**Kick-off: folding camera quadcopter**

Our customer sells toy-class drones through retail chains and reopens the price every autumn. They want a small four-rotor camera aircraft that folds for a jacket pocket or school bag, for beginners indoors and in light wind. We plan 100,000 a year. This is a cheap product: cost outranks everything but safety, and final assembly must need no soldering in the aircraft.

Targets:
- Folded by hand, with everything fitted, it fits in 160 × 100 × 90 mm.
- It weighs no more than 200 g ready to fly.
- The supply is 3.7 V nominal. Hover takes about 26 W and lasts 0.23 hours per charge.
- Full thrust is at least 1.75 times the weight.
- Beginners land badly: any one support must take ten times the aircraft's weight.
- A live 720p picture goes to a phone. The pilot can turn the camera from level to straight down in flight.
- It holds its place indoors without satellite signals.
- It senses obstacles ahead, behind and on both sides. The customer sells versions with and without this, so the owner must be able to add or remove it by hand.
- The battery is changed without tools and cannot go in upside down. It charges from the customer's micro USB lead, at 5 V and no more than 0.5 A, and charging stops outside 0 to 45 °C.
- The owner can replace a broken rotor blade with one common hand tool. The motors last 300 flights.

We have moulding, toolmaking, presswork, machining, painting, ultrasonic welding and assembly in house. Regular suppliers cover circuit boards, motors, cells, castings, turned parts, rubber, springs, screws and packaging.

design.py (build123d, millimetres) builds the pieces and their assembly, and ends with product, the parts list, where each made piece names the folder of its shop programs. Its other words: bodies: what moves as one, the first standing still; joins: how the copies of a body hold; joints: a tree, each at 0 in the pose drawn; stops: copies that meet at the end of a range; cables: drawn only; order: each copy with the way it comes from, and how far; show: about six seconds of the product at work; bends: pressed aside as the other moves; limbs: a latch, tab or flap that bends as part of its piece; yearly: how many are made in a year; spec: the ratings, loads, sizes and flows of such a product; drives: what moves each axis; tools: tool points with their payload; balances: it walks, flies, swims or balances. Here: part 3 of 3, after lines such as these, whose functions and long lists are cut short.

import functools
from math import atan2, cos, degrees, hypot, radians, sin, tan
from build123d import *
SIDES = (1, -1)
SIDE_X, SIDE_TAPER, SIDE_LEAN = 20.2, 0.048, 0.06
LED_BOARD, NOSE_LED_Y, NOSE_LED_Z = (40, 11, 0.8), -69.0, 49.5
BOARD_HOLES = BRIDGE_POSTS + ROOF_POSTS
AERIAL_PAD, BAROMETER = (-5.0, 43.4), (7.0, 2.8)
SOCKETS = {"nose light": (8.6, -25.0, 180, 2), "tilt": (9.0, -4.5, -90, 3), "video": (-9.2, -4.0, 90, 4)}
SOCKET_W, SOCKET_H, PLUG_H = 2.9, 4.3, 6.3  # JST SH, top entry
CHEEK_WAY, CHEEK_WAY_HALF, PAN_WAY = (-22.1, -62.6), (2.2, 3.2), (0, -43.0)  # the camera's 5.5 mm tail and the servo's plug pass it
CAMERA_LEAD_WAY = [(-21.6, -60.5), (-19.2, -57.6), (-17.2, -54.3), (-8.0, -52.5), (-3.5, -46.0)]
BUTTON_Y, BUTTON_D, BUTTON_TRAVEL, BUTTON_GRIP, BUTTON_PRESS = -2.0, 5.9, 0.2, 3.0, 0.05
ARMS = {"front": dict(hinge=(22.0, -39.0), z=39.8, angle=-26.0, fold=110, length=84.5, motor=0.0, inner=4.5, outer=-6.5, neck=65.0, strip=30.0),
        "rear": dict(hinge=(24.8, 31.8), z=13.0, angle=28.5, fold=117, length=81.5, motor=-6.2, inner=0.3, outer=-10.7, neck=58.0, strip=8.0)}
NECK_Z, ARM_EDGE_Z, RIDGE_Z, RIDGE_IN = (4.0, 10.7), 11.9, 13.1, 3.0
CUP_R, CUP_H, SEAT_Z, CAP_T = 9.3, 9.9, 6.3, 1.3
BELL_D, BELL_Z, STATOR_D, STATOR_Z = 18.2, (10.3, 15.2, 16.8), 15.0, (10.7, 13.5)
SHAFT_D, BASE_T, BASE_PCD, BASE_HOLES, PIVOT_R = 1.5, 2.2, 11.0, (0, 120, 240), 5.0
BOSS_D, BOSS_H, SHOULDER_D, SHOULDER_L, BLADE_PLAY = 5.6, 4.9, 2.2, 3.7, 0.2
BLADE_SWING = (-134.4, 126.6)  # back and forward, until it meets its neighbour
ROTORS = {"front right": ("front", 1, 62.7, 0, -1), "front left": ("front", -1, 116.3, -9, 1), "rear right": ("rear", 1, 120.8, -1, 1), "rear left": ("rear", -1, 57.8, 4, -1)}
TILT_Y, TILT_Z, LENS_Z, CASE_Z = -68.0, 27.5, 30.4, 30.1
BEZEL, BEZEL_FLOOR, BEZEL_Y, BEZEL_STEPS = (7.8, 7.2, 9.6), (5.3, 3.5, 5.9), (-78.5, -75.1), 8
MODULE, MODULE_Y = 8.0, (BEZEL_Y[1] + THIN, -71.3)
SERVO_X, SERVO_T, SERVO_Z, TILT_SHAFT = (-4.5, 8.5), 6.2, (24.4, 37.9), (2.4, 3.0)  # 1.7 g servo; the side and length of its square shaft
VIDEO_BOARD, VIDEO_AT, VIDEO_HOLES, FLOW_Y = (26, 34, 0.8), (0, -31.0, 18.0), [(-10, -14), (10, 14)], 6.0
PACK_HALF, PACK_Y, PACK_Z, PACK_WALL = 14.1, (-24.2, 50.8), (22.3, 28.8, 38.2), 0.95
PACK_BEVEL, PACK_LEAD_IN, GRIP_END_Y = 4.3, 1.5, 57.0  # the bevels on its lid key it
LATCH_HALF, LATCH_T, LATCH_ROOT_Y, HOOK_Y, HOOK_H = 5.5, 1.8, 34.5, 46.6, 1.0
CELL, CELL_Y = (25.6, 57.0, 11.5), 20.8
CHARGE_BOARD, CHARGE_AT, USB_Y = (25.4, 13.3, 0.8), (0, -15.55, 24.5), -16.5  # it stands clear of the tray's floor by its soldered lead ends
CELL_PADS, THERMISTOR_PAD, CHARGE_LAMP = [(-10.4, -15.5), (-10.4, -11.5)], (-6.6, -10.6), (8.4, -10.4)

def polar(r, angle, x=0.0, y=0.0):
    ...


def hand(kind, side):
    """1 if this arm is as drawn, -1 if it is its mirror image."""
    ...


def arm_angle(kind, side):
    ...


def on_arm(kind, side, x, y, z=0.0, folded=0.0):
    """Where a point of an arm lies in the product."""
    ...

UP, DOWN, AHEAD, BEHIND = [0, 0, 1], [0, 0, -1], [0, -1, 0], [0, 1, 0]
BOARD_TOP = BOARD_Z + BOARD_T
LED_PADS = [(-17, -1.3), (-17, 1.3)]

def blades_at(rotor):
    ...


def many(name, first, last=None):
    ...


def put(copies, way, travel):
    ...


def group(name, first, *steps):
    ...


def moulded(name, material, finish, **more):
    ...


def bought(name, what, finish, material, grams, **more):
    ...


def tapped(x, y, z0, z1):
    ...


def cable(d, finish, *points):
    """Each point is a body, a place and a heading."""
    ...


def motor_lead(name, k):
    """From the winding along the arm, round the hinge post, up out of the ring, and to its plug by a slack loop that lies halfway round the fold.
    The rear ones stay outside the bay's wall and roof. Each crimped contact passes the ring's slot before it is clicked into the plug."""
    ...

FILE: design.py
def into_plug(name, offset=0.0):
    x, y, turn, _ = SOCKETS[name]
    return "body", (*polar(offset, turn, x, y), BOARD_TOP + PLUG_H), DOWN


def fixed(*points):
    return [("body", at, way) for at, way in points]


SILVER, BLACK, MILKY = "#c4c6c8 paint", "#242426 plastic", "white plastic"
# At 3.7 V a motor turns its rotor at 8100 rpm on 3 A and lifts 0.87 N: twice its share of the weight. Hover takes 5700 rpm and 1.6 A.
MOTOR = "brushless outrunner 1503, 3.7 V, 3400 rpm/V, 0.3 ohm, 3 A"
SERVO = "digital micro servo 13.5 x 6.2 x 16 mm, with potentiometer, overload clutch and square shaft, 3.7 V 0.3 W"
CAMERA, SWITCH = "camera module 720p, 8 x 8 x 4 mm, 3.3 V, flat lead 3.5 mm wide with a 10-way tail of 5.5 mm", "tactile switch 4.5 x 4.5 x 12 mm, 1.6 N"
pieces, bodies, joins, joints, stops, drives, bends, arm_groups, blade_steps = {}, {"body": []}, [], [], [], [], [], [], []
for name in ("Lower shell", "Upper shell", "Nose mask", "Leg", *(f"{kind} {what} {side}" for kind in ("Front", "Rear") for what in ("arm", "cover") for side in ("right", "left"))):
    pieces |= moulded(name, "ABS", SILVER)
for name in ("Camera cradle", "Cheek cap right", "Cheek cap left", "Camera front", "Camera back", "Tilt axle", "Pod front", "Pod rear", "Bay roof"):
    pieces |= moulded(name, "ABS", BLACK)
for name in ("Battery tray", "Battery lid", "Power button"):
    pieces |= moulded(name, "ABS", "#b9bbbe plastic")
for name in ("Nose diffuser", "Spine diffuser", "Flank diffuser"):
    pieces |= moulded(name, "PC", MILKY)
for name in ("Blade A", "Blade B"):
    pieces |= moulded(name, "PA6", "#303133 plastic")
pieces["Detent spring"] = {"folder": "detent_spring", "material": "stainless spring steel 301", "finish": "stainless steel", "flexible": True}
for name in ("Main board", "LED board", "Pod board", "Charge board"):
    pieces[name] = {"folder": name.lower().replace(" ", "_"), "material": "FR4"}
for name, size in {"Cover": "1.4x5", "Case": "1.4x5", "Mask": "1.4x5", "Cheek": "1.4x6", "Board": "1.4x4", "Video": "1.4x4", "Hinge": "1.7x10", "Pan": "1.7x5", "Nose": "1.7x7"}.items():
    pieces[f"{name} screw"] = {"bought": f"TAPPING {size}", "finish": "blackened steel"}
pieces |= {"Motor screw": {"bought": "ISO7045 M1.6x3"}, "Cup screw": {"bought": "ISO7045 M1.6x4"}}  # both with a nylon locking patch
for row in (
    bought("Blade screw", "shoulder screw M1.6, shoulder 2.2 x 3.7, cross recess, with locking patch", "stainless steel", "steel", 0.18,
           threads=[{"male": True, "d": 1.6, "pitch": 0.35, "from": [0, 0, -SHOULDER_L], "to": [0, 0, -SHOULDER_L - 1.6]}]),
    bought("Motor base", MOTOR, "aluminium", "aluminium", 0.6, threads=[tapped(*polar(BASE_PCD / 2, t), SEAT_Z, SEAT_Z + BASE_T) for t in BASE_HOLES]),
    bought("Motor stator", MOTOR, "#39463c paint", "steel", 1.9), bought("Motor winding", MOTOR, "copper", "copper", 1.3), bought("Motor bearing", MOTOR, "steel", "steel", 0.13),
    bought("Motor shaft", MOTOR, "steel", "steel", 0.17), bought("Motor ring", MOTOR, "chrome", "steel", 1.3), bought("Motor magnets", MOTOR, "nickel", "neodymium", 0.95),
    bought("Motor top", MOTOR, "#3c3d40 paint", "aluminium", 0.6, threads=[tapped(s * PIVOT_R, 0, BELL_Z[2], BELL_Z[1]) for s in SIDES]),
    bought("Tilt motor", SERVO, BLACK, "plastic", 1.65), bought("Tilt shaft", SERVO, MILKY, "acetal", 0.05),
    bought("Camera module", CAMERA, BLACK, "plastic", 0.5), bought("Camera lens", CAMERA, "#123c66 plastic", "glass", 0.02),
    bought("Flow camera", "optical flow camera module, 8 x 8 mm, 3.3 V", BLACK, "plastic", 0.4),
    bought("Video board", "Wi-Fi video module for two cameras, 3.7 V 1.3 W", "#1d4f91 plastic", "FR4", 2.6),
    bought("Heat sink", "finned heat sink 14 x 14 x 10 mm with thermal tape", "aluminium", "aluminium", 2.0),
    bought("Cell", "lithium polymer pouch cell 3.7 V 1800 mAh 10C, with protection circuit and thermistor", "aluminium", "aluminium", 34),
    bought("Battery plug", "blade battery plug, 4 ways at 2.5 mm, 2 x 7 A, on raised solder legs", BLACK, "plastic", 1.1),
    bought("Battery socket", "blade battery socket, 4 ways at 2.5 mm, 2 x 7 A", BLACK, "plastic", 0.4),
    *(bought(f"{what} {n}-way", f"JST SH {what.lower()}, {n} ways at 1.0 mm, 1 A", MILKY, "plastic", 0.02 * n) for what in ("Socket", "Plug") for n in (2, 3, 4)),
    *(bought(f"Motor {what}", f"keyed wire-to-board {what}, 3 ways at 1.5 mm, 3 A", MILKY, "plastic", 0.1) for what in ("socket", "plug")),
    bought("Switch", SWITCH, "steel", "steel", 0.12), bought("Switch plunger", SWITCH, BLACK, "plastic", 0.06),
    bought("Lead sleeve", "heat-shrink sleeve 2.4 mm, 10 mm long, as strain relief", BLACK, "plastic", 0.02),
    bought("Barometer foam", "self-adhesive pad of open-cell foam", "black foam", "foam", 0.01),
    bought("Front emitter", "infrared LED 5 mm, flat top, 940 nm, 1.3 V 0.03 W", BLACK, "plastic", 0.25), bought("Side emitter", "infrared LED 3 mm, 940 nm, 1.3 V 0.03 W", "black plastic", "plastic", 0.1),
    bought("Infrared receiver", "infrared receiver 38 kHz with dome lens, 3.3 V", BLACK, "plastic", 0.3),
    bought("Receiver sleeve", "black silicone sleeve, 5 mm bore, 0.8 mm wall", "black rubber", "silicone", 0.13),
    bought("Pod header", "pin header plug, 4 ways at 2.0 mm, 2 A", BLACK, "plastic", 0.3), bought("Pod socket", "elevated header socket, 4 ways at 2.0 mm, 2 A", BLACK, "plastic", 0.35),
):
    pieces |= row

parked, count = {}, {"A": 0, "B": 0}
for k, (name, rotor) in enumerate(ROTORS.items()):
    kind, side, angle, swing, way = rotor
    a, n = ARMS[kind], k + 1
    beam, cover = (f"{name.split()[0].title()} {what} {name.split()[1]}-1" for what in ("arm", "cover"))
    still = [f"Motor {part}-{n}" for part in ("base", "stator", "winding")] + many("Motor bearing", 2 * n - 1, 2 * n)
    turning = [f"Motor {part}-{n}" for part in ("ring", "top", "magnets", "shaft")]
    motor_screws, blade_screws = many("Motor screw", n), many("Blade screw", 2 * n - 1, 2 * n)
    cover_screws = many("Cup screw", 2 * n - 1, 2 * n) + many("Cover screw", 2 * n - 1, 2 * n)
    legs = many("Leg", n) if kind == "front" else []
    bodies[f"{name} arm"] = [beam, cover, f"Lead sleeve-{n}", *legs, *still, *motor_screws, *cover_screws]
    bodies[f"{name} rotor"] = turning + blade_screws
    joints.append({"name": f"{name} fold", "type": "hinge", "on": "body", "moves": f"{name} arm", "at": on_arm(kind, side, 0, 0, NECK_Z[0]), "axis": [0, 0, hand(kind, side)],
                   "range": [0, a["fold"]], "lifted": True, "holds_by": [f"Detent spring-{n}", beam]})
    joints.append({"name": f"{name} rotor", "type": "hinge", "on": f"{name} arm", "moves": f"{name} rotor", "at": on_arm(kind, side, a["length"], a["motor"], STATOR_Z[0]), "axis": UP})
    stops += [{"joint": f"{name} fold", "at": at, "between": [beam, "Lower shell-1"]} for at in (0, a["fold"])]
    bends.append([f"Detent spring-{n}", beam])
    drives.append({"joint": f"{name} rotor", "by": [f"Motor stator-{n}", f"Motor magnets-{n}"], "rated": 0.005, "peak": 0.008, "speed": 46000})
    # For folding, both blades are laid along the arm
    along = arm_angle(kind, side) + 180 + hand(kind, side) * (10 if kind == "front" else 0)
    turn = (along - 90 - angle + 180) % 360 - 180
    parked[name] = {f"{name} rotor": round(turn)}
    letter, ends = "A" if way > 0 else "B", sorted(way * v - swing for v in BLADE_SWING)
    count[letter] += 2
    blades = many(f"Blade {letter}", count[letter] - 1, count[letter])
    for j, (at, blade, screw) in enumerate(zip(blades_at(rotor), blades, blade_screws)):
        pivot = f"{name} blade {j + 1}"
        bodies[pivot] = [blade]
        joints.append({"name": pivot, "type": "hinge", "on": f"{name} rotor", "moves": pivot, "at": list(at.position), "axis": UP, "range": ends, "holds_by": "load"})
        stops += [{"joint": pivot, "at": end, "between": [blade, blades[1 - j]]} for end in ends]
        parked[name][pivot] = (90, -90)[j] - swing
        blade_steps += [put(blade, UP, 15), put(screw, UP, 15)]
    joins += [[copy, cover, "glue"] for copy in legs] + [[f"Lead sleeve-{n}", beam, "glue"]]  # the sleeve by a dab of hot melt
    arm_groups.append(group(name, beam, put(still + turning, UP, 20), put(motor_screws, DOWN, 15), put(f"Lead sleeve-{n}", DOWN, 12), put(cover, DOWN, 15), put(cover_screws, DOWN, 12), *(put(copy, DOWN, 10) for copy in legs)))
for joint in joints:
    if joint["name"].endswith("fold"):
        kind, side = joint["name"].split()[:2]
        # The rear arms fold first: the front legs sweep through their place
        joint["after"] = parked[f"rear {side}"] | ({f"rear {side} fold": ARMS["rear"]["fold"]} | parked[f"front {side}"] if kind == "front" else {})

bodies["camera"] = ["Camera front-1", "Camera back-1", "Camera module-1", "Camera lens-1", "Tilt motor-1", *many("Case screw", 1, 2)]
bodies["battery"] = ["Battery tray-1", "Battery lid-1", "Cell-1", "Charge board-1", "Battery socket-1"]
bodies["button"] = ["Power button-1", "Switch plunger-1"]
joints += [
    {"name": "tilt", "type": "hinge", "on": "body", "moves": "camera", "at": [0, TILT_Y, TILT_Z], "axis": [1, 0, 0], "range": [0, 90]},
    {"name": "battery", "type": "slide", "on": "body", "moves": "battery", "at": [0, 0, PACK_Z[1]], "axis": BEHIND, "range": [0, 78], "comes_out": True, "after": {"latch": 5},
     "holds_by": ["Battery lid-1", "Upper shell-1"]},
    {"name": "button", "type": "slide", "on": "body", "moves": "button", "at": [0, BUTTON_Y, 57], "axis": DOWN, "range": [0, BUTTON_TRAVEL], "holds_by": ["Switch-1", "Switch plunger-1"]},
]
stops += [{"joint": "battery", "at": 0, "between": ["Battery tray-1", "Battery plug-1"]}, *({"joint": "button", "at": at, "between": ["Switch plunger-1", "Switch-1"]} for at in (0, BUTTON_TRAVEL)),
          {"joint": "tilt", "at": 0, "between": ["Camera front-1", "Camera cradle-1"]}, {"joint": "tilt", "at": 90, "between": ["Camera front-1", "Cheek cap left-1"]}]
# The servo holds the angle that it is sent, and the processor slews that at 60 degrees a second; a knock slips its clutch
drives.append({"joint": "tilt", "by": ["Tilt shaft-1", "Tilt motor-1"], "rated": 0.003, "peak": 0.008, "speed": 500})
sockets = [*(f"Socket {n}-way-1" for n in (2, 3, 4)), *many("Motor socket", 1, 4)]
plugs = [copy.replace("Socket", "Plug").replace("socket", "plug") for copy in sockets]
on_pod_board = ["Front emitter-1", *many("Side emitter", 1, 3), "Infrared receiver-1"]
# Sockets, switch and header are soldered by leads that are not drawn
joins += [[copy, "Main board-1", "solder"] for copy in (*sockets, "Switch-1", "Pod socket-1", "Battery plug-1")] + [[copy, "Pod board-1", "solder"] for copy in (*on_pod_board, "Pod header-1")]
joins += [[a, b, "press"] for a, b in zip(plugs, sockets)]  # held by their sprung contacts, and pulled by hand
joins += [["Power button-1", "Switch plunger-1", "press"], ["Tilt axle-1", "Tilt shaft-1", "press"], ["Receiver sleeve-1", "Infrared receiver-1", "press"]]
joins += [[copy, "Upper shell-1", "glue"] for copy in ("Spine diffuser-1", *many("Flank diffuser", 1, 2))]
joins += [["Nose diffuser-1", "Nose mask-1", "glue"], ["LED board-1", "Lower shell-1", "glue"], ["Bay roof-1", "Lower shell-1", "glue"], ["Charge board-1", "Battery tray-1", "glue"],
          ["Flow camera-1", "Camera cradle-1", "glue"], ["Camera module-1", "Camera front-1", "glue"], ["Battery socket-1", "Charge board-1", "solder"]]
joins += [["Tilt axle-1", "Camera cradle-1", "glue"]]  # once the camera lies in its journals, which leaves the key without play or strain
joins += [["Cell-1", "Battery tray-1", "glue"], ["Barometer foam-1", "Main board-1", "glue"], ["Tilt motor-1", "Camera back-1", "glue"], ["Heat sink-1", "Video board-1", "glue"]]  # by double-sided tape
joins += [["Pod front-1", "Pod rear-1", "weld"], ["Battery lid-1", "Battery tray-1", "weld"]]  # by ultrasound
joins += [[copy, "Upper shell-1", "snap"] for copy in ("Pod front-1", "Pod rear-1")]  # the catches are ramped, so that a hand pulls the pod off again

order = [
    *arm_groups,
    group("main board", "Main board-1", put([*sockets, "Pod socket-1"], UP, 10), put(["Switch-1", "Switch plunger-1"], UP, 10), put("Battery plug-1", DOWN, 10), put("Barometer foam-1", UP, 10),
          put("Power button-1", UP, 10)),
    group("servo", "Tilt axle-1", put(["Tilt motor-1", "Tilt shaft-1"], [-1, 0, 0], 10)),
    group("lens", "Camera front-1", put(["Camera module-1", "Camera lens-1"], BEHIND, 20)),
    group("camera", "Camera back-1", put("@servo", AHEAD, 15), put("@lens", AHEAD, 20), put(many("Case screw", 1, 2), BEHIND, 15)),
    group("cradle", "Camera cradle-1", put("@camera", DOWN, 35), put(["Cheek cap right-1", "Cheek cap left-1"], DOWN, 20), put(many("Cheek screw", 1, 2), UP, 20), put("Flow camera-1", UP, 30),
          put("Video board-1", UP, 30), put(many("Video screw", 1, 2), UP, 30), put("Heat sink-1", UP, 30)),
    group("upper shell", "Upper shell-1", put("Spine diffuser-1", DOWN, 40), *({"put": [f"Flank diffuser-{k + 1}"], "path": [[-4 * s, -4 * SIDE_TAPER, -4 * SIDE_LEAN], [0, 0, -30]]} for k, s in enumerate(SIDES))),
    group("mask", "Nose mask-1", put("Nose diffuser-1", BEHIND, 20)),
    group("pod board", "Pod board-1", put(on_pod_board, UP, 12), put("Receiver sleeve-1", UP, 15), put("Pod header-1", DOWN, 12)),
    group("pod", "Pod front-1", put("@pod board", BEHIND, 35), put("Pod rear-1", BEHIND, 25)),
    group("charge board", "Charge board-1", put("Battery socket-1", UP, 10)),
    group("battery", "Battery tray-1", put("@charge board", UP, 20), put("Cell-1", UP, 20), put("Battery lid-1", UP, 20)),
    {"put": ["Lower shell-1"]},
    put("Bay roof-1", UP, 15), put("LED board-1", UP, 15),
    *(put(f"@{name}", UP, 25) for name in ROTORS), put(many("Detent spring", 1, 4), UP, 20),
    put("@main board", UP, 30), put(many("Board screw", 1, len(BOARD_HOLES)), UP, 15),
    put("@cradle", DOWN, 45), put(many("Pan screw", 1, 2), DOWN, 15),
    put(plugs, UP, 10),  # each hangs on its lead; no lead goes to the upper shell
    put("@upper shell", UP, 45), put(many("Hinge screw", 1, 4), DOWN, 40), put(many("Nose screw", 1, 2), DOWN, 35),
    put("@mask", AHEAD, 20), put("Mask screw-1", AHEAD, 15),
    *blade_steps, put("@pod", UP, 20), put("@battery", BEHIND, 80),
]

# Supply: PACK, 3.7 V from the cell through the charge board (15 A fuse) and the blade contacts, whose plug is soldered under the main board. It feeds only the on/off controller (7 uA), and the master switch and the regulator, which that turns on.
#         VBAT, behind the master switch: 7 A in hover, 13 A at most. 3V3, 3.3 V from the regulator, 0.15 A. VBUS, 5 V 0.4 A from the pack's USB socket, for charging only, which the cell's thermistor stops outside 0 to 45 C.
# Four motors: a bridge of six logic-level MOSFETs (high sides 12 A, low sides 5 A) each, held off by gate resistors, with a shunt by which its own controller keeps it to 3 A; three 28 AWG leads to each motor plug.
# Tilt servo, VBAT 0.08 A and a pulse line: three leads to the "tilt" plug. Lights, 0.2 A: a switch transistor; those of spine and flanks are on the main board, and two leads go to the "nose light" plug.
# Pod (infrared emitters and receiver), 3V3 and serial line: its socket stands on the main board.
# Video board with both cameras, VBAT 0.35 A through a switch transistor, and serial line: four-core lead to the "video" plug. Inertial sensor, barometer and power key are on the main board.
# There are no brakes. The power key opens the master switch without the processor's help, which cuts every drive; a long press on the remote stops the four bridges.
# The plugs of the cameras and of the video lead on the video board are drawn as part of it
VIDEO_PLUG_Z, OVER_PARTITION = VIDEO_AT[2] + VIDEO_BOARD[2] + 4, PACK_Z[1] + 3.5
cables = [motor_lead(name, k) for name in ROTORS for k in range(3)]
for d, (x, y), start, colour in zip((1.6, 1.6, 0.5), (*CELL_PADS, THERMISTOR_PAD), (-3.6, -6.4, -1.5), ("red plastic", "black plastic", "white plastic")):
    cables.append(cable(d, colour, ("battery", (start, CELL_Y - CELL[1] / 2, OVER_PARTITION), AHEAD), ("battery", (x, y, CHARGE_AT[2] + CHARGE_BOARD[2]), DOWN)))
for (a, b), e, colour in zip(LED_PADS, (-0.5, 0.5), ("red plastic", "black plastic")):
    cables.append(cable(0.6, colour, *fixed(((a, NOSE_LED_Y, NOSE_LED_Z + b), BEHIND), ((-9, -57 + e, 52 + e), (1, 1, 0)), ((5 + e, -36, 51.5), (0.4, 1, 0)), ((7.6 + e, -28, 51.5), (0.3, 1, 0))), into_plug("nose light", e)))
for e, colour in zip((-1, 0, 1), ("red plastic", "black plastic", "yellow plastic")):
    lead = e / 2
    cables.append(cable(0.4, colour, *(("camera", (x, TILT_Y + 0.6, TILT_Z + lead), (-1, 0, 0)) for x in (SERVO_X[0], -18)),
                        *fixed(((-22.6, -64.4 + lead, 31.5), (0, 0.5, 1)), ((CHEEK_WAY[0], CHEEK_WAY[1] - 1 + lead, 44), UP), ((-15, -60 + lead, 48.5), (1, 0.6, 0)), ((2.4 + lead, -38, 48), (0.1, 1, 0)),
                               ((2.2 + lead, -24, 50), (0, 1, 0.2)), ((3.4 + lead, -14, 52.5), (0.6, 1, 0))), into_plug("tilt", e)))
for e, colour in zip((-1.5, -0.5, 0.5, 1.5), ("red plastic", "black plastic", "yellow plastic", "white plastic")):
    cables.append(cable(0.5, colour, *fixed(((10.2, VIDEO_AT[1] - 6.75 + e, VIDEO_PLUG_Z), UP), ((9, -40 + e / 2, 33), (-0.5, -0.2, 1)), ((2.5, PAN_WAY[1] + e / 2, 42), (-0.3, 0, 1)), ((-2.3, -35, 48 + e / 2), BEHIND),
                                            ((-2.2, -21, 50.5 + e / 2), BEHIND), ((-5, -11, 53 + e / 2), (-0.8, 1, 0))), into_plug("video", e)))
cables += [
    # The front camera's flat lead: laid into the split trunnion, fed up through the cheek, and laid on edge into the slot in the chin
    cable(0.2, "#b9772e plastic", ("camera", (-MODULE / 2, MODULE_Y[1] - 0.15, LENS_Z - 1), (-1, 0, 0)), *(("camera", (x, TILT_Y - 0.6, TILT_Z), (-1, 0, 0)) for x in (-12, -18)),
          *fixed(((-23.6, -65, 29.5), (0, 1, 0.8)), ((CHEEK_WAY[0], CHEEK_WAY[1] + 1.2, 41), UP), ((*CAMERA_LEAD_WAY[1], 44.5), (1, 1.3, 0)), ((*CAMERA_LEAD_WAY[3], 44.5), (1, 0.6, 0)),
                 ((-3.5, PAN_WAY[1], 41), DOWN), ((-10.2, VIDEO_AT[1] - 6.75, 30), DOWN), ((-10.2, VIDEO_AT[1] - 6.75, VIDEO_PLUG_Z), DOWN))),
    cable(0.2, "#b9772e plastic", *fixed(((0, FLOW_Y - MODULE / 2, 17.9), (0, -1, 0.3)), ((0, VIDEO_AT[1] + 16.5, 19.6), AHEAD))),
    # Aerials of the radio and of the video board: wires with a free end
    cable(0.8, "white plastic", *fixed(((*AERIAL_PAD, BOARD_TOP), UP), ((-1, 42, 46.6), (0.9, -0.5, 0.2)), ((5, 34, 48.5), AHEAD), ((5, 24, 49), AHEAD))),
    cable(0.8, "white plastic", *fixed(((11.5, -43, VIDEO_AT[2] + VIDEO_BOARD[2]), UP), ((13.5, -45.5, 26), (0.1, -0.2, 1)), ((13.5, -46, 39), UP))),
]

spin = lambda turns: {f"{name} rotor": rotor[4] * 360 * turns for name, rotor in ROTORS.items()}
folds = lambda kind, share: {f"{kind} {side} fold": share * ARMS[kind]["fold"] for side in ("right", "left")}
laid_along = {joint: value for name in ROTORS for joint, value in parked[name].items()}

product = {
    "name": "Folding camera quadcopter",
    "yearly": 100000,
    "pieces": pieces, "bodies": bodies, "joins": joins, "joints": joints, "stops": stops, "bends": bends, "drives": drives, "order": order, "cables": cables,
    "limbs": [{"name": "latch", "of": "Battery lid-1", "box": [[-LATCH_HALF - 0.4, LATCH_ROOT_Y + 0.1, PACK_Z[2] - LATCH_T - 0.4], [LATCH_HALF + 0.4, GRIP_END_Y + 1, 41]],
               "at": [0, LATCH_ROOT_Y, PACK_Z[2] - LATCH_T / 2], "axis": [-1, 0, 0], "range": [0, 5]}],
    "tools": [{"on": "Camera module-1", "at": [0, BEZEL_Y[1], LENS_Z], "payload_kg": 0}],
    "balances": True,
    "show": [
        {"move": laid_along, "seconds": 0.6},
        {"move": folds("rear", 1), "seconds": 0.6}, {"move": folds("front", 1), "seconds": 0.6},
        {"move": folds("front", 0), "seconds": 0.6}, {"move": folds("rear", 0), "seconds": 0.6},
        {"move": dict.fromkeys(laid_along, 0), "seconds": 0.5},
        {"move": {"button": BUTTON_TRAVEL}, "seconds": 0.15}, {"move": {"button": 0}, "light": True, "seconds": 0.15},
        {"move": spin(4) | {"tilt": 90}, "seconds": 1.5, "steady": True}, {"move": spin(8) | {"tilt": 0}, "seconds": 1.5, "steady": True},
    ],
    "spec": {"grams": 165, "volts": 3.7, "watts": 26, "run_hours": 0.23},
}
